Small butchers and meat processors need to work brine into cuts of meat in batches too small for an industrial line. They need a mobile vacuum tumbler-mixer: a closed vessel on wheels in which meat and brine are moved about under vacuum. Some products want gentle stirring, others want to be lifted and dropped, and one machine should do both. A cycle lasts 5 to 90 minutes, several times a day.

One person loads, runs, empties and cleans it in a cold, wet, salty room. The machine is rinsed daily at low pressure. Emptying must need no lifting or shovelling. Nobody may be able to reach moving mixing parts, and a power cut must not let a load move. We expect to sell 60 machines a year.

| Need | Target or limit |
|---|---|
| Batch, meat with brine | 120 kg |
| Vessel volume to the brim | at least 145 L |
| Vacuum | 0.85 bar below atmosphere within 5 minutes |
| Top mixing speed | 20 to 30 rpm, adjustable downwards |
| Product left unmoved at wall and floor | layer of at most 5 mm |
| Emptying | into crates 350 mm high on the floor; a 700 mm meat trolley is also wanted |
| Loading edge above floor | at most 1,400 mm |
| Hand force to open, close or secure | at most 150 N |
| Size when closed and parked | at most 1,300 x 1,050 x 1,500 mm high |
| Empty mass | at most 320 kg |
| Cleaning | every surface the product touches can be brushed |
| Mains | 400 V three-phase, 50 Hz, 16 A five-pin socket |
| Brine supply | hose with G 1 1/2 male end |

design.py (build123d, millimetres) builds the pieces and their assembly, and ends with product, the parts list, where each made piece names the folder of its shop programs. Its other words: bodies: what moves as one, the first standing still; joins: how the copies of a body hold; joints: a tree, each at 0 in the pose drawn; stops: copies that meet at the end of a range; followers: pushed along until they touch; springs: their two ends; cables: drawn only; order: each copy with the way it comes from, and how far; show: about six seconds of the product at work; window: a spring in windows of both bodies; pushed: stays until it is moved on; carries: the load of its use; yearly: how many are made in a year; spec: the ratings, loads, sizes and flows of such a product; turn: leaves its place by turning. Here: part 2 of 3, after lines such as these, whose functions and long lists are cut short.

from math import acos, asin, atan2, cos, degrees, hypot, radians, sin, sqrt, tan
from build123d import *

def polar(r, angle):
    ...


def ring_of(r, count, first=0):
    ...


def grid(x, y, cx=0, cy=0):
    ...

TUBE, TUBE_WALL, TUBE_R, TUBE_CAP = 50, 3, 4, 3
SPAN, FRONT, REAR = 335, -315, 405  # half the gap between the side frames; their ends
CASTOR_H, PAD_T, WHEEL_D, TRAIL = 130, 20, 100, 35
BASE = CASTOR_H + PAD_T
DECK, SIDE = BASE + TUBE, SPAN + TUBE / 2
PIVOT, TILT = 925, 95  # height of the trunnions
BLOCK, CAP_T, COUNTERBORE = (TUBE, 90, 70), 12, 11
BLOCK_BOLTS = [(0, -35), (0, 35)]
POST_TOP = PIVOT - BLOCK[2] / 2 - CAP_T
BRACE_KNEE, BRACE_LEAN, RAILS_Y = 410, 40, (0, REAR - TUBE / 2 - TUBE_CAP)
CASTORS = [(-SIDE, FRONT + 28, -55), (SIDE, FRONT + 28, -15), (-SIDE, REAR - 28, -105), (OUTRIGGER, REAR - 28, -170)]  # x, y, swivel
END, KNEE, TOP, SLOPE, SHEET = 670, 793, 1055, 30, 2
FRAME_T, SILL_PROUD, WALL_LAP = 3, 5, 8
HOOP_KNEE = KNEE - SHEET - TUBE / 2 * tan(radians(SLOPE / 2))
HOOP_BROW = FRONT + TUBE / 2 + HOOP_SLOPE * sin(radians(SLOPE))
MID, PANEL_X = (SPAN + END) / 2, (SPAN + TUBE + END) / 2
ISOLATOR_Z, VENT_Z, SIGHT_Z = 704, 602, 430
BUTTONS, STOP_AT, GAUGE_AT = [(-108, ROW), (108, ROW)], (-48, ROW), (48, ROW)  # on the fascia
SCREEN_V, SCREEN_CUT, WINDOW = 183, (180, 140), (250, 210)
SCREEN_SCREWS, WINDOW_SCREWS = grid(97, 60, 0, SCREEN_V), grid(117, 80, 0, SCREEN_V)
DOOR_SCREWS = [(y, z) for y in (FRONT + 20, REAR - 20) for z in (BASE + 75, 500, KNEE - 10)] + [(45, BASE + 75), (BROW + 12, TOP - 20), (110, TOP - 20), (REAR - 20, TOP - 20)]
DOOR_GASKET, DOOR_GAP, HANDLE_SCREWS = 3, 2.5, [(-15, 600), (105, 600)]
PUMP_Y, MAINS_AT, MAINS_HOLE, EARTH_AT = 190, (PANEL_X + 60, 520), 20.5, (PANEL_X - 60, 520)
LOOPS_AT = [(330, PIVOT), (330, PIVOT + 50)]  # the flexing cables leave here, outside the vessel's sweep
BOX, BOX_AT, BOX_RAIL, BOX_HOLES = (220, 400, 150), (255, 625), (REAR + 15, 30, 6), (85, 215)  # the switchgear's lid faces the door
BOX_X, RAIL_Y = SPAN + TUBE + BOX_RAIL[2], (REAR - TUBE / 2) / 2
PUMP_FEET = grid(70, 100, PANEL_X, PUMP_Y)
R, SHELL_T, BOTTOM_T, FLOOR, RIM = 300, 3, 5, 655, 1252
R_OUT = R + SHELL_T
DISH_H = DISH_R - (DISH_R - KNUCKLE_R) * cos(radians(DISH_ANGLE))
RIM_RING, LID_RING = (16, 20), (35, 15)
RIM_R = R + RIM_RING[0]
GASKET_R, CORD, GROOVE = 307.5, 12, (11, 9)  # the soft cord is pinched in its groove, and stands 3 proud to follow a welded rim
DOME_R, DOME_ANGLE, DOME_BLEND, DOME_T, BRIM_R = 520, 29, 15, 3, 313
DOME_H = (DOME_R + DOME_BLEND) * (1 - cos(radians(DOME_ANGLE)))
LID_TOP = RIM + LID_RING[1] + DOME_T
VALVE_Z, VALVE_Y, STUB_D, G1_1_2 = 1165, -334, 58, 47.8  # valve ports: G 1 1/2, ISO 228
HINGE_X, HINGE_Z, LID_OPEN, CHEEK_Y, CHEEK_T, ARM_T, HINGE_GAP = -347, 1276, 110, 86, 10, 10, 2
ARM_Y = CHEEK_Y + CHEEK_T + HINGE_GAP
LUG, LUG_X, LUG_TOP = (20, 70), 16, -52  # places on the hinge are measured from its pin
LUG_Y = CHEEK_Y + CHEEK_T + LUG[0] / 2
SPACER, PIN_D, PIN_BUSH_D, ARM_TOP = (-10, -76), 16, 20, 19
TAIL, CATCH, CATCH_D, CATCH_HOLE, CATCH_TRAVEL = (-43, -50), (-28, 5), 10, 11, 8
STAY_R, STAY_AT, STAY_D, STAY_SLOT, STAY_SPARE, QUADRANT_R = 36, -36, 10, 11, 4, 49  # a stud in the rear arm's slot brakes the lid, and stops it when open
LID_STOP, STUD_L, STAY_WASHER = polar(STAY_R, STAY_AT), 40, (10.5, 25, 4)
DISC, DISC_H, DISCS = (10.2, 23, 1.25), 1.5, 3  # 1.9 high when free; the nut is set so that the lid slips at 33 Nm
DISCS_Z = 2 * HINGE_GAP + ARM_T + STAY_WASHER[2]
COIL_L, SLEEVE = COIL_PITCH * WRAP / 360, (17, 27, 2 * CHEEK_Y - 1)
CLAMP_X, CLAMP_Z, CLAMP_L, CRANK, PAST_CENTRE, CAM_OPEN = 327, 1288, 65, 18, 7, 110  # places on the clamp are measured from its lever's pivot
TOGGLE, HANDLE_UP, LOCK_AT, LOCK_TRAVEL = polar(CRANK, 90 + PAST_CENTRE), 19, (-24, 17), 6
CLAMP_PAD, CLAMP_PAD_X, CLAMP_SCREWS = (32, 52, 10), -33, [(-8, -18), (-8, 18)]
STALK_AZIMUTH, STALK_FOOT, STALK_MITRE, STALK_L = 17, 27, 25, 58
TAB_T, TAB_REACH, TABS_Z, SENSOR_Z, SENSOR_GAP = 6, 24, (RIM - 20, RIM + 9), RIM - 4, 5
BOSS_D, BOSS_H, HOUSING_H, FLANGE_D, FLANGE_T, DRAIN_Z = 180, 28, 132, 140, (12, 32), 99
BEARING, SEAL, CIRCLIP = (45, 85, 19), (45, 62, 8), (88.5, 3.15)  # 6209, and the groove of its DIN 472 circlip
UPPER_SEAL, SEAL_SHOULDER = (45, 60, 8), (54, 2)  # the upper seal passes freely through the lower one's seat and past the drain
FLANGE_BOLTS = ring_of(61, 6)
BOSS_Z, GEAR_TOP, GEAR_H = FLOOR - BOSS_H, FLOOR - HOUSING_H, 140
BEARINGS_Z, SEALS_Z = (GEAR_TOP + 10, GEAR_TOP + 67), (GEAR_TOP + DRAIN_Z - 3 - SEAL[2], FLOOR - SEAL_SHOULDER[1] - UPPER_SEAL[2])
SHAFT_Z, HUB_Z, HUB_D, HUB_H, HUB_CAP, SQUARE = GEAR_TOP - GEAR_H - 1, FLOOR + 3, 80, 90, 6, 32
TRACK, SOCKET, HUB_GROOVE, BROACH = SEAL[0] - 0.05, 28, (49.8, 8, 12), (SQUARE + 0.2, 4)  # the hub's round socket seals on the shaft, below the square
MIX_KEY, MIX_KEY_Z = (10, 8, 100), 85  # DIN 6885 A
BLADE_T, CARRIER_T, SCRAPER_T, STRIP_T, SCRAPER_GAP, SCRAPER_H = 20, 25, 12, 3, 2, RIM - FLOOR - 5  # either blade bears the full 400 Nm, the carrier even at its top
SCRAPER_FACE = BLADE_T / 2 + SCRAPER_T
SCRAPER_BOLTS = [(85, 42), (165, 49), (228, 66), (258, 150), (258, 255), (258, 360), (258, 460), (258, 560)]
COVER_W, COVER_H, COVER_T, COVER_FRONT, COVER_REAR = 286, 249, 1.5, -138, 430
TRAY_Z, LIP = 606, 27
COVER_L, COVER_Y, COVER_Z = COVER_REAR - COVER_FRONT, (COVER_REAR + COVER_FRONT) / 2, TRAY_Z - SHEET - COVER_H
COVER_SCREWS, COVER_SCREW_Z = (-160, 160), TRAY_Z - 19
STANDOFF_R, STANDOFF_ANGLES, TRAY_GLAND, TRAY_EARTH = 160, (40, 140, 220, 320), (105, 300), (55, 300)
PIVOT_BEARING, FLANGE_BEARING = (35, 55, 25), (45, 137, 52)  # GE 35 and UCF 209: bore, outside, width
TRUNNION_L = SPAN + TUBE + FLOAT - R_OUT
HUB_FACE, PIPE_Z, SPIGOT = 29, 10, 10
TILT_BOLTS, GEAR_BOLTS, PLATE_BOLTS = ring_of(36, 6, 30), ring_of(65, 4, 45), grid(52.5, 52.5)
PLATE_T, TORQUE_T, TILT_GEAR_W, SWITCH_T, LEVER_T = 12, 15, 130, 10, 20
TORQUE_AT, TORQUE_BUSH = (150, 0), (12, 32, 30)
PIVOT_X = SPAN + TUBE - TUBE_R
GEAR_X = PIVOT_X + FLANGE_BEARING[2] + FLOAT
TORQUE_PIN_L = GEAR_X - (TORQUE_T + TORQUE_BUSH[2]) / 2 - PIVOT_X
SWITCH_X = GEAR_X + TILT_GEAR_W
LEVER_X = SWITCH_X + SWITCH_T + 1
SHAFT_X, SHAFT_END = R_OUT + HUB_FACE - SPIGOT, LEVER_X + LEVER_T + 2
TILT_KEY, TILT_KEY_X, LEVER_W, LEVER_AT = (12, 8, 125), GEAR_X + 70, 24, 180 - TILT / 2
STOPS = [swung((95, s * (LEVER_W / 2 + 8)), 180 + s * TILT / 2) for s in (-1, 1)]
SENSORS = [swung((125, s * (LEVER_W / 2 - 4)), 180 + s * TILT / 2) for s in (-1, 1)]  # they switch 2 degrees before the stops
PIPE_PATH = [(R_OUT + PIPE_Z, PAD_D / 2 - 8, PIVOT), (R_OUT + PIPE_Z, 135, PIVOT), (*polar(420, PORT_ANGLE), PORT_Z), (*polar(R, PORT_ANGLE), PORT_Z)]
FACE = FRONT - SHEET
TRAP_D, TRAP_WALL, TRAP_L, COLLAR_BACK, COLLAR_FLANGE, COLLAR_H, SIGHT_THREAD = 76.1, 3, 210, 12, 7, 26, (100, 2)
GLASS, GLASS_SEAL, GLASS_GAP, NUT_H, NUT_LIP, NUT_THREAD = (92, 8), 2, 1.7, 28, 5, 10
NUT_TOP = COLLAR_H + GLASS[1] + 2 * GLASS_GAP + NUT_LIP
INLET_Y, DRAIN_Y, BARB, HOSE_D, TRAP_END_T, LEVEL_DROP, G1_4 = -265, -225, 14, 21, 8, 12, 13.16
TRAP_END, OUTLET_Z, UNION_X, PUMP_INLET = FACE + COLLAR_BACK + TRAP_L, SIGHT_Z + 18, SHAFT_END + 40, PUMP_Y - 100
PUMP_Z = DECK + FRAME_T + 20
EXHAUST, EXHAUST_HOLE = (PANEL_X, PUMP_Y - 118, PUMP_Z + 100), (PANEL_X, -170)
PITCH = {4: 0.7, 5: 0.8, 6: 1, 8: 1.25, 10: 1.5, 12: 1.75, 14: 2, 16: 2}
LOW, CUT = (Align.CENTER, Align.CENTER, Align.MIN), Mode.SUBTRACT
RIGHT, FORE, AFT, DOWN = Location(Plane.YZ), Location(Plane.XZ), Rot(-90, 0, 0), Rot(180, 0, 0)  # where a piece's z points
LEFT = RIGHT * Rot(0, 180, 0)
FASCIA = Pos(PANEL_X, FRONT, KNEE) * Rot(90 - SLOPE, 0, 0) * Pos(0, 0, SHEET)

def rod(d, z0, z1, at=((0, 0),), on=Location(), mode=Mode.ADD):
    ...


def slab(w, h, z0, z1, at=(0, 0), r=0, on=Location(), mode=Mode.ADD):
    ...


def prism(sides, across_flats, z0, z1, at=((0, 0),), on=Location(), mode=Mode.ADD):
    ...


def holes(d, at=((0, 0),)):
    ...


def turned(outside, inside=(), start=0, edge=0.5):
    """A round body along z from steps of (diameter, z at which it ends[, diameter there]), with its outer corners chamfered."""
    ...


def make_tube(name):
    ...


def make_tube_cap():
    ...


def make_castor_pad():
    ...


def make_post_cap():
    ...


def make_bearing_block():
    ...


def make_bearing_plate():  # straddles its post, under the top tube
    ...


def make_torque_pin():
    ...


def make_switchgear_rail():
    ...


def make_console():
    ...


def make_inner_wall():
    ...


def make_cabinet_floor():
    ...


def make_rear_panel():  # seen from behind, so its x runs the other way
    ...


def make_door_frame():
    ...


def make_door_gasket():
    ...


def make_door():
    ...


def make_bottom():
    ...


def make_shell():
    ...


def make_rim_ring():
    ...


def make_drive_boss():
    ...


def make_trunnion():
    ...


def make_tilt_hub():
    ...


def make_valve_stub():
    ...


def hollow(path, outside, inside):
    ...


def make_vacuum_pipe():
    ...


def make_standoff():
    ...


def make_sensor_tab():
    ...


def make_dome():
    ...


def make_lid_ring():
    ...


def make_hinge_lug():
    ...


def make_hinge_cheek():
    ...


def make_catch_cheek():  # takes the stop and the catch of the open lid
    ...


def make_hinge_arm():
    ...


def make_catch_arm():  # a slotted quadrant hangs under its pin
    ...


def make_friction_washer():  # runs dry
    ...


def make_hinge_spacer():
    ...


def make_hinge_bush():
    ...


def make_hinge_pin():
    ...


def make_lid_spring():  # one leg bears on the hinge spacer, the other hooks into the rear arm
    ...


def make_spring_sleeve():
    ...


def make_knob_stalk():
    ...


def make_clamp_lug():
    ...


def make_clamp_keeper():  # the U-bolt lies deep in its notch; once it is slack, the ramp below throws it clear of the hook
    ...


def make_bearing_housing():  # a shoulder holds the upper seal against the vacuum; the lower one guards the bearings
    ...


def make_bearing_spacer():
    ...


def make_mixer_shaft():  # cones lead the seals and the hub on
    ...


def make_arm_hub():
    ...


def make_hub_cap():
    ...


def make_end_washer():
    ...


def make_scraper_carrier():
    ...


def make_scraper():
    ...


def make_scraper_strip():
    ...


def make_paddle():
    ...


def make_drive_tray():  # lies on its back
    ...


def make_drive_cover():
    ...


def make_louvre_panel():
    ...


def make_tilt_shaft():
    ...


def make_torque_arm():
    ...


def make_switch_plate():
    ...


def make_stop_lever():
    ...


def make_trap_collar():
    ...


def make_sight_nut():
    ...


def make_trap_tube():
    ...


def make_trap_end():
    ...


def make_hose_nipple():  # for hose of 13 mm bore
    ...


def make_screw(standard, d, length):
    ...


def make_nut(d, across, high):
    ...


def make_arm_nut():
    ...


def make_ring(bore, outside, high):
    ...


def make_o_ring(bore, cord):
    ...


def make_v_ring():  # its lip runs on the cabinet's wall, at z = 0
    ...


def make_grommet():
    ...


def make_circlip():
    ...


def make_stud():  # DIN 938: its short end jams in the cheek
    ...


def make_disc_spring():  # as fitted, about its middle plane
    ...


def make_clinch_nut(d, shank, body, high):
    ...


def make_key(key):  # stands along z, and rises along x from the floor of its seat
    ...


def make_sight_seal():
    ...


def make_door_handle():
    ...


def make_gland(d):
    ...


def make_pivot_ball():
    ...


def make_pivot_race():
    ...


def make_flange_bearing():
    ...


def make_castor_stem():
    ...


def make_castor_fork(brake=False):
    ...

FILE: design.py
def make_castor_wheel():
    with BuildPart() as wheel:
        turned([(WHEEL_D, 17)], [(12.2, 17)], start=-17, edge=3)
        for face in (Location(), DOWN):
            with BuildSketch(Plane(face).offset(7)):
                Circle(WHEEL_D / 2 - 11)
                holes(30)
            extrude(amount=10, mode=CUT)
    return wheel.part


VALVE_L, BALL_R = 130, 31

def make_valve_body():
    with BuildPart() as body:
        turned([(60, 30), (70, VALVE_L - 30), (60, VALVE_L)], edge=1.5)
        for z in (20, VALVE_L - 32):
            rod(74, z, z + 12)
            rod(20, z, z + 12, grid(28, 28))
        rod(8, 10, VALVE_L - 8, grid(28, 28))
        for z in (13, VALVE_L - 20):
            prism(6, 13, z, z + 7, grid(28, 28))
        top = Pos(0, 0, VALVE_L / 2) * AFT
        rod(30, 0, 50, on=top)
        slab(46, 46, 44, 50, r=6, on=top)
        rod(14.1, 0, 50, on=top, mode=CUT)
        rod(38, 0, VALVE_L, mode=CUT)
        for z in (0, VALVE_L - 20):
            rod(G1_1_2, z, z + 20, mode=CUT)
        with Locations(top):
            Sphere(BALL_R, mode=CUT)
    return body.part


LEVER_KNEE, LEVER_RISE = (-30, 105), 12


def make_valve_ball():  # with its stem and lever
    with BuildPart() as ball:
        Sphere(BALL_R - 0.02)
        rod(14, 0, 72)
        rod(38, -BALL_R, BALL_R, on=RIGHT, mode=CUT)
        rod(22, 50.2, 58)
        prism(6, 19, 62, 70)
        with BuildSketch(Plane.XZ):
            with BuildLine():
                FilletPolyline((14, 58), (-12, 58), LEVER_KNEE, Vector(LEVER_KNEE) + Vector(polar(112, 180 - LEVER_RISE)), radius=8)
                offset(amount=4, side=Side.RIGHT)
            make_face()
        extrude(amount=11, both=True)
    return ball.part


def make_valve_grip():
    with BuildPart() as grip:
        slab(26, 8, 6, 115, (0, 2), 3, LEFT)
        slab(22, 3.94, 6, 112, (0, 2), on=LEFT, mode=CUT)
    return grip.part


def make_clamp_base():
    seat = LID_TOP + CLAMP_PAD[2] - CLAMP_Z
    foot = Pos(CLAMP_PAD_X, seat) * AFT
    with BuildPart() as base:
        with BuildSketch():
            Circle(-seat)
            Polygon((0, seat), (0, -seat), (-9, -seat), (-9, 26), (-35, 26), (-35, seat), align=None)
        extrude(amount=8.3, both=True)
        slab(80, 80, -5.3, 5.3, mode=CUT)
        slab(*CLAMP_PAD[:2], 0, 3, r=3, on=foot)
        slab(8, 15, -6, 6, (-29, 0.5))  # the lever shuts on this block
        rod(6, -9, 9)
        rod(12, -22, -8, [LOCK_AT])
        rod(6.1, -22, 0, [LOCK_AT], mode=CUT)
        rod(6.6, 0, 3, CLAMP_SCREWS, foot, CUT)
    return base.part


def make_clamp_link():  # a U-bolt, set to length by the nuts on its swivel
    legs = [(0, -15), (0, 15)]
    with BuildPart() as link:
        with BuildLine(Plane.YZ) as path:
            FilletPolyline((14, -15), (-CLAMP_L, -15), (-CLAMP_L, 15), (14, 15), radius=8)
        with BuildSketch(Plane.XZ.offset(-14)), Locations(legs[0]):
            Circle(3)
        sweep(path=path.wire())
        rod(10, -21, 21)
        for z in (-9.5, 4.5):
            prism(6, 10, z, z + 5, legs, AFT)
    return link.part


def make_clamp_lever():
    top, bottom = HANDLE_UP + 5, HANDLE_UP - 5
    with BuildPart() as lever:
        with BuildSketch():
            Circle(8)
            Polygon((8, 0), (7, 22), (2, 27), (-32, 27), (-36, top), (-84, top), (-84, bottom), (-36, bottom), (-33, 8), (-14, 8), (-8, 0), align=None)
            holes(6.1)
            holes(10.1, [TOGGLE])
            holes(6.4, [LOCK_AT])
        extrude(amount=5, both=True)
    return lever.part


def make_clamp_lock():  # a sprung bolt; the closing lever pushes its bevel aside
    with BuildPart() as lock:
        turned([(6, 22), (16, 34)], edge=0)
        split(bisect_by=Plane((0, 2, 0), z_dir=(0, 1, 1)))
    return lock.part


def make_clamp_grip():
    with BuildPart() as grip:
        rod(22, 36, 92, on=LEFT)
        fillet(grip.edges().filter_by(GeomType.CIRCLE).sort_by(Axis.X)[0], 8)
        slab(9.94, 9.94, 36, 84, on=LEFT, mode=CUT)
    return grip.part


def make_knob():
    with BuildPart() as knob:
        with Locations((0, 0, 20)):
            Sphere(22.5)
        split(bisect_by=Plane.XY)
        rod(8, -14, 0)
    return knob.part


def make_catch_body():
    with BuildPart() as body:
        prism(6, 19, 0, 22)
        rod(16, -ARM_T, 0)
        rod(CATCH_D + 0.1, -ARM_T, 22, mode=CUT)
    return body.part


def make_catch_pin():
    with BuildPart() as pin:
        turned([(CATCH_D, 22 + CATCH_TRAVEL), (25, 50)], start=-ARM_T - HINGE_GAP, edge=1)
    return pin.part


def make_sensor(d, length):
    with BuildPart() as sensor:
        turned([(d, length)])
    return sensor.part


def make_level_switch():
    with BuildPart() as switch:
        turned([(2, -11, 8), (G1_4, 0), (12, 36)], start=-15, edge=0)
        prism(6, 17, 0, 6)
    return switch.part


def make_mixer_gearmotor():  # hangs from z = 0
    motor = Pos(0, 0, -GEAR_H / 2) * AFT
    with BuildPart() as unit:
        slab(150, 170, -GEAR_H, 0, (0, 10), 25)
        rod(BEARING[1] - 0.05, 0, 4)
        for d, y0, y1 in ((130, 95, 110), (158, 110, 280), (165, 280, 415)):  # the brake sits under the fan's cowl
            rod(d, y0, y1, on=motor)
        slab(45, 90, -GEAR_H / 2 - 45, -GEAR_H / 2 + 45, (95, 190), 6)
        rod(68, 0, 4, mode=CUT)
        rod(55.2, -GEAR_H, 0, mode=CUT)
        rod(8, -18, 0, FLANGE_BOLTS, mode=CUT)
    return unit.part


def make_sleeve(outside, bore, length, key, rim=0):
    with BuildPart() as sleeve:
        turned([(outside, length - rim), (outside + 4, length)] if rim else [(outside, length)], [(bore, length)])
        slab(bore / 2 + 3.3, key[0], 0, length, (bore / 4 + 1.65, 0), mode=CUT)
    return sleeve.part


def make_tilt_gearmotor():
    worm = Pos(75, 0, TILT_GEAR_W / 2) * FORE
    with BuildPart() as unit:
        rod(170, 0, TILT_GEAR_W)
        for d, z0, z1 in ((80, -70, 100), (110, 100, 180), (122, 180, 370)):
            rod(d, z0, z1, on=worm)
        slab(70, 70, 120, 165, (75, -260), 5)
        rod(60.2, 0, TILT_GEAR_W, mode=CUT)
        for z in (0, TILT_GEAR_W - 20):
            rod(10, z, z + 20, GEAR_BOLTS, mode=CUT)
    return unit.part


def make_union_rotor():
    with BuildPart() as rotor:
        turned([(16.66, 0), (16, 30)], start=-11)
        prism(6, 22, 0, 10)
        rod(10, -11, 30, mode=CUT)
    return rotor.part


def barb(on):
    rod(BARB, 0, 50, on=on)
    rod(BARB + 1.5, 46, 50, on=on)
    rod(10, 0, 50, on=on, mode=CUT)


def make_union_body():
    with BuildPart() as body:
        rod(38, 10.2, 56)
        barb(Pos(0, 0, UNION_X - SHAFT_END) * FORE)
        rod(16.05, 10, 46, mode=CUT)
    return body.part

def make_pump():
    inlet = Pos(MID - PANEL_X, PUMP_INLET - PUMP_Y, OUTLET_Z - PUMP_Z)
    with BuildPart() as pump:
        slab(170, 240, 0, 12, r=10)
        slab(110, 130, 12, 130, (0, -75), 15)
        rod(135, -10, 160, [(0, 78)], AFT * Rot(0, 0, 180))
        slab(70, 70, 135, 170, (0, 70), 5)
        rod(44, 130, inlet.position.Z + 20, [tuple(inlet.position)[:2]])
        barb(inlet * FORE)
        barb(Pos(Vector(EXHAUST) - (PANEL_X, PUMP_Y, PUMP_Z)) * FORE)
        rod(8, 0, 12, grid(70, 100), mode=CUT)
    return pump.part


def make_pump_mount():
    with BuildPart() as mount:
        turned([(30, 20), (8, 30)], [(8, 12)], edge=0)
    return mount.part


def make_vent_valve():  # z = 0 on the inside of the console; filtered air enters between vessel and trap
    tee = Pos(0, 0, FRONT - INLET_Y)
    with BuildPart() as valve:
        slab(36, 36, -70, 0, r=4)
        rod(36, 18, 60, on=tee * AFT)
        rod(16, 0, 16)
        for way in (FORE, DOWN):
            barb(tee * way)
        rod(8, FRONT - INLET_Y, 16, mode=CUT)
    return valve.part


COCK = Pos(0, 0, -30) * RIGHT


def make_drain_cock():  # z = 0 under the cabinet's floor
    with BuildPart() as cock:
        prism(6, 26, -55, 0)
        rod(16, 0, 14)
        barb(Location())
        rod(14, 0, 20, on=COCK)
        rod(10, -55, 0, mode=CUT)
        rod(7.1, 0, 20, on=COCK, mode=CUT)
        with Locations(COCK):
            Sphere(9, mode=CUT)
    return cock.part


def make_drain_lever():  # with its ball
    with BuildPart() as lever:
        Sphere(8.98)
        rod(7, 0, 21)
        slab(70, 14, 20.2, 24, (27, 0), 6)
        rod(10, -9, 9, on=RIGHT, mode=CUT)
    return lever.part


def make_hose(points):
    with BuildPart() as hose:
        with BuildLine() as path:
            FilletPolyline(*points, radius=70) if len(points) > 2 else Line(*points)
        hollow(path.wire(), HOSE_D, BARB)
    return hose.part


def make_hose_clip():
    with BuildPart() as clip:
        rod(HOSE_D + 1.4, -4.5, 4.5)
        rod(8, -8, 10, [(14.8, 0)], FORE)
        rod(HOSE_D - 0.2, -5, 5, mode=CUT)
    return clip.part


def make_switchgear():
    w, h, depth = BOX
    with BuildPart() as box:
        slab(w, h + 2 * BOX_RAIL[1], 0, 3, r=8)
        slab(w - 4, h - 4, 3, depth - 15, r=6)
        slab(w, h, depth - 15, depth, r=8)
        rod(7, 0, 3, grid(*BOX_HOLES), mode=CUT)
    return box.part


def make_plug():  # IEC 60309, five poles
    with BuildPart() as plug:
        turned([(26, 30), (50, 90), (64, 104), (56, 140)], [(0, 106), (50, 140)], edge=1)
        rod(5, 106, 136, ring_of(13, 5))
    return plug.part


def make_screen():
    with BuildPart() as screen:
        slab(SCREEN_CUT[0] - 2, SCREEN_CUT[1] - 2, -38, 0, r=3)
        slab(208, 168, 0, 10, r=5)
        slab(176, 134, 9, 10, mode=CUT)
        rod(4, 0, 8, [(x, y - SCREEN_V) for x, y in SCREEN_SCREWS], mode=CUT)
    return screen.part


FLAP_HINGE = (WINDOW[0] / 2 + 2, 20)


def flap_knuckle(d, y0, y1, mode=Mode.ADD):
    rod(d, y0, y1, [FLAP_HINGE], FORE, mode)


def make_window_frame():
    with BuildPart() as frame:
        slab(*WINDOW, 0, 16, r=4)
        slab(WINDOW[0] - 32, WINDOW[1] - 32, 0, 16, r=2, mode=CUT)
        for y in (-WINDOW[1] / 2 + 4, WINDOW[1] / 2 - 24):
            flap_knuckle(10, y, y + 20)
        flap_knuckle(3, -WINDOW[1] / 2 + 4, WINDOW[1] / 2 - 4)
        rod(4, 0, 8, [(x, y - SCREEN_V) for x, y in WINDOW_SCREWS], mode=CUT)
    return frame.part

def make_window_flap():
    with BuildPart() as flap:
        slab(WINDOW[0] - 4, WINDOW[1], 16, 30, (-2, 0), 4)
        chamfer(flap.faces().sort_by(Axis.Z)[-1].edges(), 3)
        flap_knuckle(12, -WINDOW[1] / 2, WINDOW[1] / 2, CUT)
        slab(12, WINDOW[1] - 49, 18, 23.5, (FLAP_HINGE[0] - 6, 0))
        flap_knuckle(7.5, -WINDOW[1] / 2 + 24.5, WINDOW[1] / 2 - 24.5)
        flap_knuckle(3.1, -WINDOW[1] / 2, WINDOW[1] / 2, CUT)
        slab(WINDOW[0] - 40, WINDOW[1] - 36, 16, 30, (-2, 0), mode=CUT)
        slab(WINDOW[0] - 32, WINDOW[1] - 28, 21, 24, (-2, 0), mode=CUT)
    return flap.part


def make_window_pane():
    with BuildPart() as pane:
        slab(WINDOW[0] - 32, WINDOW[1] - 28, 21, 24, (-2, 0))
    return pane.part


def make_window_catch():
    with BuildPart() as catch:
        slab(8, 22, 17, 29, (-WINDOW[0] / 2 - 4, 0), 3)
        slab(3, 22, 17, 27, (-WINDOW[0] / 2 - 1.5, 0))
    return catch.part


def make_operator(bezel, high, square=False):
    """The fixed part of a 22 mm panel switch."""
    with BuildPart() as body:
        turned([(21, -16), (22, 0)], start=-50, edge=0)
        slab(bezel, bezel, 0, high, r=6) if square else rod(bezel, 0, high)
        rod(17.2, -10, high, mode=CUT)
    return body.part


def make_button_cap():
    with BuildPart() as cap:
        turned([(17, 9)], start=-7, edge=1)
    return cap.part


def make_stop_head():
    with BuildPart() as head:
        turned([(17, 8), (28, 22), (40, 36)], start=-6)
        fillet(head.faces().sort_by(Axis.Z)[-1].edges(), 0.5)
    return head.part


def make_isolator_knob():
    with BuildPart() as knob:
        turned([(17, 18.2), (50, 34)], start=-9.8, edge=1.5)
        slab(14, 46, 34, 48, r=5)
    return knob.part


def make_gauge_case():
    with BuildPart() as case:
        turned([(12, -30), (50, 0), (60, 6)], [(0, 2), (52, 6)], start=-45, edge=1)
        slab(1.6, 24, 3.5, 4.5, (0, 8), on=Rot(0, 0, -135))
        rod(5, 2, 5)
    return case.part


def make_gauge_dial():
    with BuildPart() as dial:
        with BuildSketch(Plane.XY.offset(2)):
            Circle(26)
            holes(5)
            with PolarLocations(21, 11, -45, 270, endpoint=True):
                Rectangle(5, 0.8, mode=CUT)
        extrude(amount=1)
    return dial.part


# Places
def leaning(x, y, z, angle):
    return Pos(x, y, z) * RIGHT * Rot(0, 0, angle)


def each(frame, points, z=0, turn=Location()):
    return [frame * Pos(*p, z) * turn for p in points]


PLUG = (PANEL_X - 20, REAR + 40, 32)
BACK = Rot(0, 0, 180) * FORE
HINGE = Pos(HINGE_X, 0, HINGE_Z) * FORE
STAY = HINGE * Pos(*LID_STOP, -CHEEK_Y - CHEEK_T) * DOWN
CLAMP = Pos(CLAMP_X, 0, CLAMP_Z) * FORE
LINK, KEEPER = CLAMP * Pos(TOGGLE), CLAMP * Pos(TOGGLE) * Pos(0, -CLAMP_L)
LOCK, PAD = CLAMP * Pos(LOCK_AT) * DOWN, Pos(CLAMP_X + CLAMP_PAD_X, 0, LID_TOP)
SPRING, SWITCH = HINGE * Pos(0, 0, COIL_L / 2) * DOWN, Pos(0, RIM_R + TAB_REACH)
AXLE = Pos(0, 0, PIVOT) * RIGHT
LEVER = AXLE * Pos(0, 0, LEVER_X) * Rot(0, 0, LEVER_AT)
ENDS = Pos(-R_OUT - TRUNNION_L, 0, PIVOT) * LEFT, Pos(0, 0, SHAFT_Z - 1) * DOWN
BLADES = Pos(0, 0, FLOOR) * FORE
SIGHT = Pos(MID, FACE, SIGHT_Z) * FORE
SCREEN = FASCIA * Pos(0, SCREEN_V)
ISOLATOR, VENT = (Pos(MID, FACE, z) * FORE for z in (ISOLATOR_Z, VENT_Z))
DRAIN, LEVEL = Pos(MID, DRAIN_Y, DECK), Pos(MID, TRAP_END + TRAP_END_T, SIGHT_Z - LEVEL_DROP) * AFT
BALL = Pos(0, VALVE_Y - VALVE_L / 2, VALVE_Z)
STALK = Rot(0, 0, STALK_AZIMUTH) * Pos(0, 0, LID_TOP - DOME_T + DOME_H - DOME_R) * Rot(0, STALK_FOOT, 0) * Pos(0, 0, DOME_R + DOME_T) * Rot(0, STALK_MITRE, 0) * Pos(0, 0, STALK_L)
SWIVELS = [Pos(x, y, CASTOR_H) * Rot(0, 0, angle) for x, y, angle in CASTORS]
WHEELS = [swivel * Pos(TRAIL, 0, WHEEL_D / 2 - CASTOR_H) * FORE for swivel in SWIVELS]
MAINS = Pos(MAINS_AT[0], REAR + SHEET, MAINS_AT[1]) * AFT
GLANDS = [*(Pos(SPAN - SHEET, *at) * LEFT for at in LOOPS_AT), Pos(*TRAY_GLAND, TRAY_Z)]
EARTHS = Pos(EARTH_AT[0], REAR + SHEET, EARTH_AT[1]) * FORE, Pos(*TRAY_EARTH, TRAY_Z) * DOWN
COVER_FIXINGS = [Pos(s * COVER_W / 2, COVER_Y + y, COVER_SCREW_Z) * way for s, way in ((-1, LEFT), (1, RIGHT)) for y in COVER_SCREWS]
NIPPLES = [Pos(MID, INLET_Y, SIGHT_Z + TRAP_D / 2), Pos(MID, DRAIN_Y, SIGHT_Z - TRAP_D / 2) * DOWN, Pos(MID, TRAP_END + TRAP_END_T, OUTLET_Z) * AFT]
SPOUTS = [(nipple * Pos(0, 0, 14)).position for nipple in NIPPLES]
HOSES = [
    [SPOUTS[0], (MID, INLET_Y, VENT_Z - 24)],
    [(MID, INLET_Y + 24, VENT_Z), (MID, -130, VENT_Z), (UNION_X, 0, 760), (UNION_X, 0, PIVOT - 24)],
    [SPOUTS[2], (MID, PUMP_INLET - 24, OUTLET_Z)],
    [SPOUTS[1], (MID, DRAIN_Y, DECK + 24)],
    [Vector(EXHAUST) - (0, 24, 0), (*EXHAUST_HOLE, EXHAUST[2]), (*EXHAUST_HOLE, DECK - 25)],
]
CLIPS = [Location(Plane(end, z_dir=Vector(on) - Vector(end))) * Pos(0, 0, 12) for hose in HOSES for end, on in (hose[:2], hose[:-3:-1])][:-1]

if __name__ == "__main__":
    base_tube, cross_rail, sill, tube_cap, castor_pad = make_tube("base_tube"), make_tube("cross_rail"), make_tube("sill"), make_tube_cap(), make_castor_pad()
    standoff, hinge_lug, hinge_bush, sensor_tab = make_standoff(), make_hinge_lug(), make_hinge_bush(), make_sensor_tab()
    louvre_panel, end_washer, nipple = make_louvre_panel(), make_end_washer(), make_hose_nipple()
    stem, fork, brake_fork, wheel = make_castor_stem(), make_castor_fork(), make_castor_fork(True), make_castor_wheel()
    inner_ring, outer_ring = make_ring(BEARING[0], 57.6, BEARING[2]), make_ring(58.1, *BEARING[1:])
    lip_seal, upper_seal = (make_ring(bore - 0.6, outside + 0.2, high) for bore, outside, high in (SEAL, UPPER_SEAL))
    sensor, cable_gland, clip, mount, button, cap = make_sensor(12, 45), make_gland(16), make_hose_clip(), make_pump_mount(), make_operator(30, 7), make_button_cap()
    assembly = Compound(children=[
        *[leaning(x, FRONT + TUBE_CAP, BASE + TUBE / 2, 0) * base_tube for x in (-SIDE, SIDE)],  # Base tube
        *[Pos(-SPAN, y, BASE + TUBE / 2) * cross_rail for y in RAILS_Y],  # Cross rail
        leaning(-SIDE, 0, DECK, 90) * make_tube("post"),  # Post-1
        leaning(-SIDE, REAR - TUBE / 2, DECK, 90) * make_tube("brace_foot"),  # Brace foot-1
        leaning(-SIDE, REAR - TUBE / 2, BRACE_KNEE, 90 + BRACE_LEAN) * make_tube("brace"),  # Brace-1
        leaning(SIDE, FRONT + TUBE / 2, DECK, 90) * make_tube("front_upright"),  # Front upright-1
        leaning(SIDE, FRONT + TUBE / 2, HOOP_KNEE, 90 - SLOPE) * make_tube("slope_tube"),  # Slope tube-1
        leaning(SIDE, HOOP_BROW, TOP - TUBE / 2, 0) * make_tube("top_tube"),  # Top tube-1
        leaning(SIDE, REAR - TUBE / 2, DECK, 90) * make_tube("rear_upright"),  # Rear upright-1
        leaning(SIDE, 0, DECK, 90) * make_tube("bearing_post"),  # Bearing post-1
        *[Pos(SPAN + TUBE, y, BASE + TUBE / 2) * sill for y in (FRONT - SILL_PROUD + TUBE / 2, REAR - TUBE / 2)],  # Sill
        *[Pos(x, y, BASE + TUBE / 2) * AFT * tube_cap for x in (-SIDE, SIDE) for y in (FRONT, REAR - TUBE_CAP)],  # Tube cap
        *[Pos(x, y, CASTOR_H) * castor_pad for x, y, _ in CASTORS],  # Castor pad
        *[place * stem for place in SWIVELS],  # Castor stem
        *[place * fork for place in SWIVELS[:2]],  # Castor fork
        *[place * brake_fork for place in SWIVELS[2:]],  # Brake fork
        *[place * wheel for place in WHEELS],  # Castor wheel
        Pos(-SIDE, 0, POST_TOP) * make_post_cap(),  # Post cap-1
        Pos(-SIDE, 0, PIVOT) * make_bearing_block(),  # Bearing block-1
        *[p * make_screw("ISO4762", 8, 70) for p in each(Pos(-SIDE, 0, PIVOT), BLOCK_BOLTS, BLOCK[2] / 2 - COUNTERBORE)],  # Block screw
        AXLE * Pos(0, 0, -SIDE) * make_pivot_race(),  # Pivot race-1
        AXLE * Pos(0, 0, -SIDE) * make_pivot_ball(),  # Pivot ball-1
        AXLE * Pos(0, 0, PIVOT_X - PLATE_T) * make_bearing_plate(),  # Bearing plate-1
        AXLE * Pos(*TORQUE_AT, PIVOT_X) * make_torque_pin(),  # Torque pin-1
        *[RIGHT * Pos(RAIL_Y, BOX_AT[1] + s * BOX_HOLES[1], SPAN + TUBE) * make_switchgear_rail() for s in (-1, 1)],  # Switchgear rail

        Location() * make_console(),  # Console-1
        Pos(SPAN - SHEET, 0, 0) * RIGHT * make_inner_wall(),  # Inner wall-1
        Pos(0, 0, DECK) * make_cabinet_floor(),  # Cabinet floor-1
        Pos(0, REAR, 0) * BACK * make_rear_panel(),  # Rear panel-1
        Pos(END - FRAME_T, 0, 0) * RIGHT * make_door_frame(),  # Door frame-1
        Pos(END + (DOOR_GAP - DOOR_GASKET) / 2, 0, 0) * RIGHT * make_door_gasket(),  # Door gasket-1
        Pos(END + DOOR_GAP, 0, 0) * RIGHT * make_door(),  # Door-1
        *[p * make_clinch_nut(6, 8.7, 11, 4) for p in each(RIGHT, DOOR_SCREWS, END - FRAME_T, DOWN)],  # Door nut
        *[p * make_screw("ISO7380", 6, 12) for p in each(RIGHT, DOOR_SCREWS, END + DOOR_GAP + SHEET)],  # Door screw
        RIGHT * Pos(*HANDLE_SCREWS[0], END + DOOR_GAP + SHEET) * Pos(60, 0) * make_door_handle(),  # Door handle-1
        *[p * make_screw("ISO7380", 6, 12) for p in each(RIGHT, HANDLE_SCREWS, END + DOOR_GAP, DOWN)],  # Handle screw

        Pos(0, 0, FLOOR) * make_bottom(),  # Bottom-1
        Pos(0, 0, FLOOR + DISH_H) * make_shell(),  # Shell-1
        Pos(0, 0, RIM - RIM_RING[1]) * make_rim_ring(),  # Rim ring-1
        Pos(0, 0, BOSS_Z) * make_drive_boss(),  # Drive boss-1
        Pos(-R_OUT, 0, PIVOT) * LEFT * make_trunnion(),  # Trunnion-1
        AXLE * Pos(0, 0, R_OUT) * make_tilt_hub(),  # Tilt hub-1
        Pos(PIPE_PATH[0]) * make_vacuum_pipe(),  # Vacuum pipe-1
        *[Rot(0, 0, a) * Pos(STANDOFF_R, 0, TRAY_Z) * Rot(0, -90, 0) * Rot(-90, 0, 0) * standoff for a in STANDOFF_ANGLES],  # Standoff
        Pos(0, 3 - R, VALVE_Z) * FORE * make_valve_stub(),  # Valve stub-1
        Pos(0, VALVE_Y, VALVE_Z) * FORE * make_valve_body(),  # Valve body-1
        BALL * make_valve_ball(),  # Valve ball-1
        BALL * Pos(LEVER_KNEE[0], 0, LEVER_KNEE[1]) * Rot(0, LEVER_RISE, 0) * make_valve_grip(),  # Valve grip-1
        *[SWITCH * Pos(0, 0, z) * sensor_tab for z in TABS_Z],  # Sensor tab
        SWITCH * Pos(0, 0, SENSOR_Z) * DOWN * make_sensor(18, 60),  # Lid sensor-1
        SWITCH * Pos(0, 0, SENSOR_Z + SENSOR_GAP) * make_sensor(18, 25),  # Lid actuator-1
        *[SWITCH * Pos(0, 0, z + up) * make_nut(18, 24, 4) for z in TABS_Z for up in (-4, TAB_T)],  # Switch nut
        AXLE * Pos(0, 0, SPAN - SHEET) * make_v_ring(),  # Cabinet seal-1
        *[p * end_washer for p in ENDS],  # End washer
        *[p * Pos(0, 0, 5) * make_screw("ISO4017", 16, 25) for p in ENDS],  # End bolt

        *[Pos(HINGE_X + LUG_X, s * LUG_Y, HINGE_Z + LUG_TOP - LUG[1] / 2) * Rot(90 - 90 * s, 0, 0) * hinge_lug for s in (-1, 1)],  # Hinge lug
        HINGE * Pos(0, 0, CHEEK_Y) * make_hinge_cheek(),  # Hinge cheek-1
        HINGE * Pos(0, 0, -CHEEK_Y - CHEEK_T) * make_catch_cheek(),  # Catch cheek-1
        STAY * make_stud(),  # Lid stop-1
        *[STAY * Pos(0, 0, z) * make_friction_washer() for z in (0, HINGE_GAP + ARM_T)],  # Friction washer
        STAY * Pos(0, 0, DISCS_Z - STAY_WASHER[2]) * make_ring(*STAY_WASHER),  # Stay washer-1
        *[STAY * Pos(0, 0, DISCS_Z + (k + 0.5) * DISC_H) * Rot(180 * k, 0, 0) * make_disc_spring() for k in range(DISCS)],  # Disc spring

        STAY * Pos(0, 0, DISCS_Z + DISCS * DISC_H) * make_nut(STAY_D, 16, 11.4),  # Stay nut-1
        HINGE * Pos(*SPACER, -CHEEK_Y) * make_hinge_spacer(),  # Hinge spacer-1
        *[HINGE * Pos(*SPACER) * way * Pos(0, 0, CHEEK_Y + CHEEK_T) * make_screw("ISO7380", 6, 20) for way in (Location(), DOWN)],  # Spacer screw
        *[HINGE * way * Pos(0, 0, -CHEEK_Y - CHEEK_T) * hinge_bush for way in (DOWN, Location())],  # Hinge bush
        HINGE * Pos(0, 0, ARM_Y + ARM_T) * DOWN * make_hinge_pin(),  # Hinge pin-1
        SPRING * make_lid_spring(),  # Lid spring-1
        HINGE * Pos(0, 0, -SLEEVE[2] / 2) * make_spring_sleeve(),  # Spring sleeve-1
        *[HINGE * way * Pos(0, 0, ARM_Y + ARM_T) * make_ring(10.5, 20, 2) for way in (Location(), DOWN)],  # Hinge washer
        *[HINGE * way * Pos(0, 0, ARM_Y + ARM_T + 2) * make_screw("ISO7380", 10, 16) for way in (Location(), DOWN)],  # Hinge screw
        HINGE * Pos(0, 0, ARM_Y) * make_hinge_arm(),  # Hinge arm-1
        HINGE * Pos(0, 0, -ARM_Y - ARM_T) * make_catch_arm(),  # Catch arm-1
        HINGE * Pos(*CATCH, -ARM_Y - ARM_T) * DOWN * make_catch_body(),  # Catch body-1
        HINGE * Pos(*CATCH, -ARM_Y - ARM_T) * DOWN * make_catch_pin(),  # Catch pin-1
        Pos(0, 0, RIM) * make_lid_ring(),  # Lid ring-1
        Pos(0, 0, LID_TOP - DOME_T) * make_dome(),  # Dome-1
        Pos(0, 0, RIM + GROOVE[1] - CORD / 2 + 0.2) * make_o_ring(2 * GASKET_R - CORD, CORD),  # Lid gasket-1
        STALK * Rot(0, 90, 0) * Rot(-90, 0, 0) * make_knob_stalk(),  # Knob stalk-1
        STALK * make_knob(),  # Knob-1
        KEEPER * Pos(0, 0, -4) * make_clamp_keeper(),  # Clamp keeper-1
        PAD * make_clamp_lug(),  # Clamp lug-1
        CLAMP * make_clamp_base(),  # Clamp base-1
        LINK * make_clamp_link(),  # Clamp link-1
        CLAMP * make_clamp_lever(),  # Clamp lever-1
        CLAMP * Pos(0, HANDLE_UP) * make_clamp_grip(),  # Clamp grip-1
        LOCK * make_clamp_lock(),  # Clamp lock-1
        *[p * make_screw("ISO7380", 6, 12) for p in each(PAD, CLAMP_SCREWS, CLAMP_PAD[2] + 3)],  # Clamp screw

        Pos(0, 0, GEAR_TOP) * make_bearing_housing(),  # Bearing housing-1
        Pos(0, 0, FLOOR - 10) * make_o_ring(75, 3),  # Housing O-ring-1
        Pos(0, 0, SEALS_Z[0]) * lip_seal,  # Lip seal-1
        Pos(0, 0, SEALS_Z[1]) * upper_seal,  # Upper seal-1
        *[Pos(0, 0, z) * inner_ring for z in BEARINGS_Z],  # Bearing inner ring
        *[Pos(0, 0, z) * outer_ring for z in BEARINGS_Z],  # Bearing outer ring
        Pos(0, 0, SHAFT_Z) * make_mixer_shaft(),  # Mixer shaft-1
        Pos(12.5, 0, SHAFT_Z + MIX_KEY_Z) * make_key(MIX_KEY),  # Mixer key-1
        Pos(0, 0, GEAR_TOP) * make_mixer_gearmotor(),  # Mixer gearmotor-1
        Pos(0, 0, SHAFT_Z - 1) * make_sleeve(55, 35, GEAR_H + 2, MIX_KEY),  # Mixer sleeve-1
        Pos(0, 0, BEARINGS_Z[0] + BEARING[2]) * make_bearing_spacer(),  # Bearing spacer-1
        Pos(0, 0, BEARINGS_Z[0] - 3) * make_circlip(),  # Circlip-1
        *[p * make_screw("ISO4017", 8, 45) for p in each(Location(), FLANGE_BOLTS, BOSS_Z - FLANGE_T[1], DOWN)],  # Housing bolt
        *[p * make_screw("ISO4017", 8, 25) for p in each(Location(), FLANGE_BOLTS, GEAR_TOP + FLANGE_T[0])],  # Motor bolt
        Pos(0, 0, HUB_Z) * make_arm_hub(),  # Arm hub-1
        Pos(0, 0, HUB_Z + sum(HUB_GROOVE[1:]) / 2) * make_o_ring(44.5, 3),  # Hub O-ring-1
        Pos(0, 0, HUB_Z + HUB_H) * make_hub_cap(),  # Hub cap-1
        Pos(0, 0, HUB_Z + HUB_H + HUB_CAP + 1.2) * make_o_ring(25, 3),  # Nut O-ring-1
        Pos(0, 0, HUB_Z + HUB_H + HUB_CAP) * make_arm_nut(),  # Arm nut-1
        BLADES * Pos(0, 0, -BLADE_T / 2) * make_scraper_carrier(),  # Scraper carrier-1
        BLADES * Pos(0, 0, -SCRAPER_FACE) * make_scraper(),  # Scraper-1
        BLADES * Pos(0, 0, -SCRAPER_FACE - STRIP_T) * make_scraper_strip(),  # Scraper strip-1
        *[p * make_screw("ISO4017", 8, 40) for p in each(BLADES, SCRAPER_BOLTS, -SCRAPER_FACE - STRIP_T, DOWN)],  # Scraper screw
        BLADES * Rot(0, 180, 0) * Pos(0, 0, -BLADE_T / 2) * make_paddle(),  # Paddle-1

        Pos(0, COVER_Y, TRAY_Z) * DOWN * make_drive_tray(),  # Drive tray-1
        Pos(0, 0, TRAY_Z - SHEET) * make_grommet(),  # Tray grommet-1
        *[Pos(*polar(STANDOFF_R, a), TRAY_Z - SHEET) * DOWN * make_screw("ISO4017", 8, 16) for a in STANDOFF_ANGLES],  # Tray bolt
        Pos(0, COVER_Y, COVER_Z) * make_drive_cover(),  # Drive cover-1
        *[Pos(0, y, COVER_Z) * way * louvre_panel for y, way in ((COVER_FRONT, FORE), (COVER_REAR, BACK))],  # Louvre panel
        *[p * Pos(0, 0, -COVER_T) * DOWN * make_clinch_nut(5, 6.4, 8.7, 2) for p in COVER_FIXINGS],  # Cover nut
        *[p * Pos(0, 0, SHEET) * make_screw("ISO7380", 5, 8) for p in COVER_FIXINGS],  # Cover screw

        AXLE * Pos(0, 0, SHAFT_X) * make_tilt_shaft(),  # Tilt shaft-1
        AXLE * Pos(0, 0, SHAFT_X + 4.65) * make_o_ring(26, 2.5),  # Tilt O-ring-1
        *[p * make_screw("ISO4762", 10, 30) for p in each(AXLE, TILT_BOLTS, SHAFT_X + SPIGOT + 14)],  # Tilt screw
        AXLE * Pos(0, 0, PIVOT_X) * make_flange_bearing(),  # Flange bearing-1
        AXLE * Pos(0, 0, PIVOT_X + 3) * make_ring(FLANGE_BEARING[0], 57, FLANGE_BEARING[2] - 3),  # Flange insert-1
        *[p * make_screw("ISO4762", 14, 30) for p in each(AXLE, PLATE_BOLTS, PIVOT_X + 16)],  # Plate screw
        AXLE * Pos(0, 0, GEAR_X - TORQUE_T) * make_torque_arm(),  # Torque arm-1
        AXLE * Pos(*TORQUE_AT, PIVOT_X + TORQUE_PIN_L) * make_ring(TORQUE_BUSH[0] + 0.2, TORQUE_BUSH[1] + 0.6, TORQUE_BUSH[2]),  # Torque bush-1
        AXLE * Pos(*TORQUE_AT, PIVOT_X + TORQUE_PIN_L + TORQUE_BUSH[2]) * make_screw("ISO4762", 12, 45),  # Torque screw-1
        AXLE * Pos(0, 0, GEAR_X) * make_tilt_gearmotor(),  # Tilt gearmotor-1
        AXLE * Pos(0, 0, GEAR_X + 1) * make_sleeve(60, 40, LEVER_X - GEAR_X - 1, TILT_KEY, LEVER_X - SWITCH_X - 0.2),  # Tilt sleeve-1
        *[p * make_screw("ISO10642", 10, 30) for p in each(AXLE, GEAR_BOLTS, GEAR_X - TORQUE_T, DOWN)],  # Gearbox screw
        AXLE * Pos(15, 0, TILT_KEY_X) * make_key(TILT_KEY),  # Tilt key-1
        AXLE * Pos(0, 0, SWITCH_X) * make_switch_plate(),  # Switch plate-1
        *[p * make_screw("ISO10642", 10, 25) for p in each(AXLE, GEAR_BOLTS, SWITCH_X + SWITCH_T)],  # Switch plate screw
        *[p * make_screw("ISO4762", 10, 12) for p in each(AXLE, STOPS, SWITCH_X + SWITCH_T)],  # Stop screw
        *[p * sensor for p in each(AXLE, SENSORS, LEVER_X - 1.5, DOWN)],  # Tilt sensor
        *[p * make_nut(12, 18, 6) for p in each(AXLE, SENSORS, SWITCH_X, DOWN)],  # Sensor nut
        LEVER * make_stop_lever(),  # Stop lever-1
        AXLE * Pos(SQUARE / 2 + 20, 0, LEVER_X + LEVER_T / 2) * RIGHT * make_screw("ISO4026", 6, 20),  # Lever screw-1
        AXLE * Pos(0, 0, SHAFT_END) * make_union_rotor(),  # Union rotor-1
        AXLE * Pos(0, 0, SHAFT_END) * make_union_body(),  # Union body-1

        SIGHT * make_trap_collar(),  # Trap collar-1
        SIGHT * Pos(0, 0, COLLAR_H + GLASS_GAP) * make_sight_seal(),  # Sight seal-1
        SIGHT * Pos(0, 0, COLLAR_H + GLASS_GAP) * make_ring(0, *GLASS),  # Sight glass-1
        SIGHT * Pos(0, 0, NUT_TOP - NUT_H) * make_sight_nut(),  # Sight nut-1
        Pos(MID, FACE + COLLAR_BACK, SIGHT_Z) * AFT * make_trap_tube(),  # Trap tube-1
        Pos(MID, TRAP_END, SIGHT_Z) * AFT * make_trap_end(),  # Trap end-1
        *[p * nipple for p in NIPPLES],  # Hose nipple
        LEVEL * make_level_switch(),  # Level switch-1
        DRAIN * make_drain_cock(),  # Drain cock-1
        DRAIN * COCK * make_drain_lever(),  # Drain lever-1
        VENT * Pos(0, 0, -SHEET) * make_vent_valve(),  # Vent valve-1
        Pos(PANEL_X, PUMP_Y, PUMP_Z) * make_pump(),  # Pump-1
        *[Pos(*p, DECK + FRAME_T) * mount for p in PUMP_FEET],  # Pump mount
        *[Pos(*p, DECK) * DOWN * make_screw("ISO4017", 8, 12) for p in PUMP_FEET],  # Pump bolt
        Location() * make_hose(HOSES[0]),  # Vent hose-1
        Location() * make_hose(HOSES[1]),  # Vessel hose-1
        Location() * make_hose(HOSES[2]),  # Pump hose-1
        Location() * make_hose(HOSES[3]),  # Drain hose-1
        Location() * make_hose(HOSES[4]),  # Exhaust hose-1
        *[p * clip for p in CLIPS],  # Hose clip

        SCREEN * make_screen(),  # Touch screen-1
        SCREEN * make_window_frame(),  # Window frame-1
        SCREEN * make_window_flap(),  # Window flap-1
        SCREEN * make_window_pane(),  # Window pane-1
        SCREEN * make_window_catch(),  # Window catch-1
        *[p * make_screw("ISO7380", 4, 8) for p in each(FASCIA, SCREEN_SCREWS + WINDOW_SCREWS, -SHEET, DOWN)],  # Screen screw
        *[p * button for p in each(FASCIA, BUTTONS)],  # Button body
        *[p * cap for p in each(FASCIA, BUTTONS)],  # Button cap
        FASCIA * Pos(*STOP_AT) * make_operator(60, 3),  # Stop body-1
        FASCIA * Pos(*STOP_AT) * make_stop_head(),  # Stop head-1
        ISOLATOR * make_operator(66, 18, True),  # Isolator body-1
        ISOLATOR * make_isolator_knob(),  # Isolator knob-1
        *[p * Pos(0, 0, -SHEET) * DOWN * make_nut(22, 27, 6) for p in (*each(FASCIA, [*BUTTONS, STOP_AT]), ISOLATOR)],  # Panel nut
        FASCIA * Pos(*GAUGE_AT) * make_gauge_case(),  # Gauge case-1
        FASCIA * Pos(*GAUGE_AT) * make_gauge_dial(),  # Gauge dial-1
        FASCIA * Pos(*GAUGE_AT, -SHEET) * DOWN * make_ring(50, 58, 6),  # Gauge nut-1
        RIGHT * Pos(*BOX_AT, BOX_X) * make_switchgear(),  # Switchgear-1
        *[p * make_screw("ISO7380", 6, 12) for p in each(RIGHT, grid(*BOX_HOLES, *BOX_AT), BOX_X + 3)],  # Switchgear screw
        MAINS * make_gland(20),  # Mains gland-1
        MAINS * Pos(0, 0, -SHEET) * DOWN * make_nut(20, 26, 5),  # Mains nut-1
        *[p * cable_gland for p in GLANDS],  # Gland
        *[p * make_nut(16, 24, 8) for p in (*(g * Pos(0, 0, -SHEET) * DOWN for g in GLANDS), VENT, DRAIN * Pos(0, 0, FRAME_T))],  # Lock nut
        *[p * make_ring(0, 6, 20) for p in EARTHS],  # Earth stud
        *[p * Pos(0, 0, SHEET) * make_ring(6.4, 11, 0.7) for p in EARTHS],  # Earth washer
        *[p * Pos(0, 0, SHEET + 0.7) * make_nut(6, 10, 5.2) for p in EARTHS],  # Earth nut
        Pos(PLUG) * RIGHT * make_plug(),  # Mains plug-1
    ])


def many(count, *names):
    return [f"{name}-{k + 1}" for name in names for k in range(count)]


def ones(*names):
    return many(1, *names)


def made(names, material="stainless steel 304", finish="stainless steel", **more):
    return {name: {"folder": name.lower().replace(" ", "_"), "material": material, "finish": finish, **more} for name in names.split(", ")}


def bought(what, finishes, material="stainless steel 304", **more):
    finishes = finishes if isinstance(finishes, dict) else {finishes: "stainless steel"}
    return {name: {"bought": what, "finish": finish, "material": material, **more} for name, finish in finishes.items()}


def thread(male, d, z0, z1, at=((0, 0),), pitch=None):
    return [{"male": male, "d": d, "pitch": pitch or PITCH[d], "from": [*p, z0], "to": [*p, z1]} for p in at]


def joined(how, first, others):
    return [[first, other, how] for other in others]


def hinge(name, on, place, span=None, **more):
    return {"name": name, "type": "hinge", "on": on, "moves": name, "at": list(place.position), "axis": list(place.z_axis.direction), **({"range": span} if span else {}), **more}


def slide(name, on, place, travel, **more):
    return {**hinge(name, on, place, [0, travel], **more), "type": "slide"}


def put(names, way, travel=100):
    return {"put": [names] if isinstance(names, str) else names, "from": list(way), "travel": travel}


def steer(names, *moves):
    return {"put": [names] if isinstance(names, str) else names, "path": [list(Vector(move)) for move in moves]}


def group(name, *steps):
    return {"group": name, "steps": list(steps)}


def cable(d, *through, finish="black rubber"):
    """Each point is (place, direction), or (place, direction, body) off the frame."""
    return {"d": d, "finish": finish, "through": [[body[0] if body else "frame", list(Vector(at)), list(Vector(way))] for at, way, *body in through]}

def gland(place, sense, *body):
    return [((place * Pos(0, 0, z)).position, place.z_axis.direction * sense, *body) for z in (-12, 28)[::sense]]


def from_box(x, y, way):
    """A cable that leaves the top (way 1) or the bottom of the switchgear."""
    return (x, y, BOX_AT[1] + way * (BOX[1] / 2 - 2)), Z * way


def behind(at, depth):
    return (FASCIA * Pos(*at, -depth)).position, OUT


X, Y, Z = Vector(1, 0, 0), Vector(0, 1, 0), Vector(0, 0, 1)
OUT = FASCIA.z_axis.direction
STEEL = "stainless steel"
CASTOR, VALVE, CAM_CLAMP = "swivel castor 100 mm 200 kg, nylon wheel, stainless, M12 stem; in a set of four, two with total brake", "three-piece ball valve DN40 G1 1/2, stainless, PTFE seats", "latch toggle clamp 3 kN with threaded U-bolt and safety lock, stainless"
MIXER, TILTER = "hollow-shaft gearmotor with spring-applied brake 400 V 1.1 kW 25 rpm 400 Nm IP66 with thermistor", "self-locking double worm gearmotor with brake 400 V 0.18 kW 2 rpm 450 Nm IP66"  # the mixer's brake holds 10 Nm at the motor
PLUNGER, UNION, COVER = "index plunger 10 mm M16x1.5, stainless", "rotary union G3/8 for vacuum, 13 mm hose", "hinged inspection window 250 x 210 IP65"
BUTTON, STOP, ISOLATOR_NAME, GAUGE = "push button 22 mm 24 V", "emergency stop switch 22 mm 24 V, latching", "main switch 3-pole 400 V 20 A", "vacuum gauge 50 mm, 0 to -1 bar"
DRAIN_COCK = "bulkhead ball valve DN10 with 13 mm hose tail, stainless"
FORKS, HOSE_NAMES = many(2, "Castor fork", "Brake fork"), ("Vent hose", "Vessel hose", "Pump hose", "Drain hose", "Exhaust hose")
CLAMP_PARTS, UNLATCHED = ones("Clamp base", "Clamp lever", "Clamp grip", "Clamp link", "Clamp lock"), {"lock": LOCK_TRAVEL, "cam": CAM_OPEN}
M22 = thread(True, 22, -16, 0, pitch=1.5)
# Screws on vessel, lid, scraper and drives are set with food-grade thread locker, and pipe threads with PTFE tape; the arm's wing nut is undone by hand
SCREWS = {"Block screw": "ISO4762 M8x70", "Door screw": "ISO7380 M6x12", "Handle screw": "ISO7380 M6x12", "End bolt": "ISO4017 M16x25", "Spacer screw": "ISO7380 M6x20",
          "Stay nut": "ISO7040 M10", "Hinge washer": "ISO7089 M10", "Hinge screw": "ISO7380 M10x16", "Clamp screw": "ISO7380 M6x12", "Housing bolt": "ISO4017 M8x45",
          "Motor bolt": "ISO4017 M8x25", "Scraper screw": "ISO4017 M8x40", "Tray bolt": "ISO4017 M8x16", "Cover screw": "ISO7380 M5x8",
          "Tilt screw": "ISO4762 M10x30", "Plate screw": "ISO4762 M14x30", "Torque screw": "ISO4762 M12x45", "Gearbox screw": "ISO10642 M10x30", "Switch plate screw": "ISO10642 M10x25",
          "Stop screw": "ISO4762 M10x12", "Lever screw": "ISO4026 M6x20", "Pump bolt": "ISO4017 M8x12", "Screen screw": "ISO7380 M4x8", "Switchgear screw": "ISO7380 M6x12",
          "Gland": "GLAND M16", "Lock nut": "ISO4035 M16x1.5", "Sensor nut": "ISO4035 M12x1", "Earth nut": "ISO4032 M6"}
CLINCHED = {"Door nut": "CLINCH M6", "Cover nut": "CLINCH M5", "Earth stud": "STUD M6x20"}  # hardened, to clinch in stainless sheet

product = {
    "name": "Vacuum tumbler-mixer 150 L",
    "yearly": 60,
    "pieces": {
        **made("Base tube, Cross rail, Post, Brace foot, Brace, Front upright, Slope tube, Top tube, Rear upright, Bearing post, Sill, Tube cap, Castor pad, Post cap, Bearing block, "
               "Bearing plate, Torque pin, Switchgear rail, Console, Inner wall, Cabinet floor, Rear panel, Door frame, Door, Bottom, Shell, Rim ring, Drive boss, Trunnion, Tilt hub, Vacuum pipe, Standoff, "
               "Valve stub, Sensor tab, End washer, Hinge lug, Hinge cheek, Catch cheek, Hinge spacer, Hinge pin, Hinge arm, Catch arm, Lid ring, Dome, Knob stalk, Clamp keeper, Clamp lug, "
               "Bearing housing, Bearing spacer, Arm hub, Hub cap, Scraper carrier, Scraper strip, Paddle, Drive tray, Drive cover, Louvre panel, Tilt shaft, Torque arm, Switch plate, Stop lever, Trap tube, Trap end, Hose nipple"),
        **made("Mixer shaft", "stainless steel 316"),
        **made("Trap collar", threads=thread(True, SIGHT_THREAD[0], COLLAR_FLANGE + 4, COLLAR_H, pitch=SIGHT_THREAD[1])),
        **made("Sight nut", threads=thread(False, SIGHT_THREAD[0], 0, NUT_THREAD, pitch=SIGHT_THREAD[1])),
        **made("Lid spring", "stainless spring steel 301"),
        **made("Hinge bush, Spring sleeve", "acetal (POM)", "white plastic"),
        **made("Scraper", "HDPE", "#1560bd plastic"),
        **made("Door gasket", "silicone", "grey rubber"),
        **made("Friction washer", "acetal (POM)", "white plastic"),
        **{name: {"bought": what, "finish": STEEL, "material": "stainless steel 304"} for name, what in SCREWS.items()},
        **{name: {"bought": what, "finish": STEEL, "material": "stainless steel 420"} for name, what in CLINCHED.items()},
        **bought("food-grade silicone sponge cord 12, soft, closed-cell with a skin, joined to a ring", {"Lid gasket": "blue rubber"}, "foam"),
        **bought("ORING 75x3", {"Housing O-ring": "black rubber"}, "rubber FKM"),
        **bought("ORING 26x2.5", {"Tilt O-ring": "black rubber"}, "rubber FKM"),
        **bought("ORING 44.5x3", {"Hub O-ring": "blue rubber"}, "rubber FKM"),
        **bought("ORING 25x3", {"Nut O-ring": "blue rubber"}, "rubber FKM"),
        **bought("lip seal 45x62x8 FKM with two PTFE-faced lips, food grade, for full vacuum and soft shafts", {"Lip seal": "black rubber"}, "rubber FKM"),
        **bought("lip seal 45x60x8 FKM with two PTFE-faced lips, food grade, for full vacuum and soft shafts", {"Upper seal": "black rubber"}, "rubber FKM"),
        **bought("V-ring seal V-100A", {"Cabinet seal": "white rubber"}, "silicone"),
        **bought("grommet 140 for a 146 hole in 2 mm sheet", {"Tray grommet": "grey rubber"}, "silicone"),
        **bought("circlip DIN 472 85x3", "Circlip", "stainless spring steel 301", flexible=True),

        **bought("stud DIN 938 M10x40 A2-70, set with thread lock", "Lid stop", threads=thread(True, STAY_D, -CHEEK_T, 0) + thread(True, STAY_D, STUD_L - 26, STUD_L)),
        **bought("heavy washer DIN 7349 10.5x25x4", "Stay washer"),
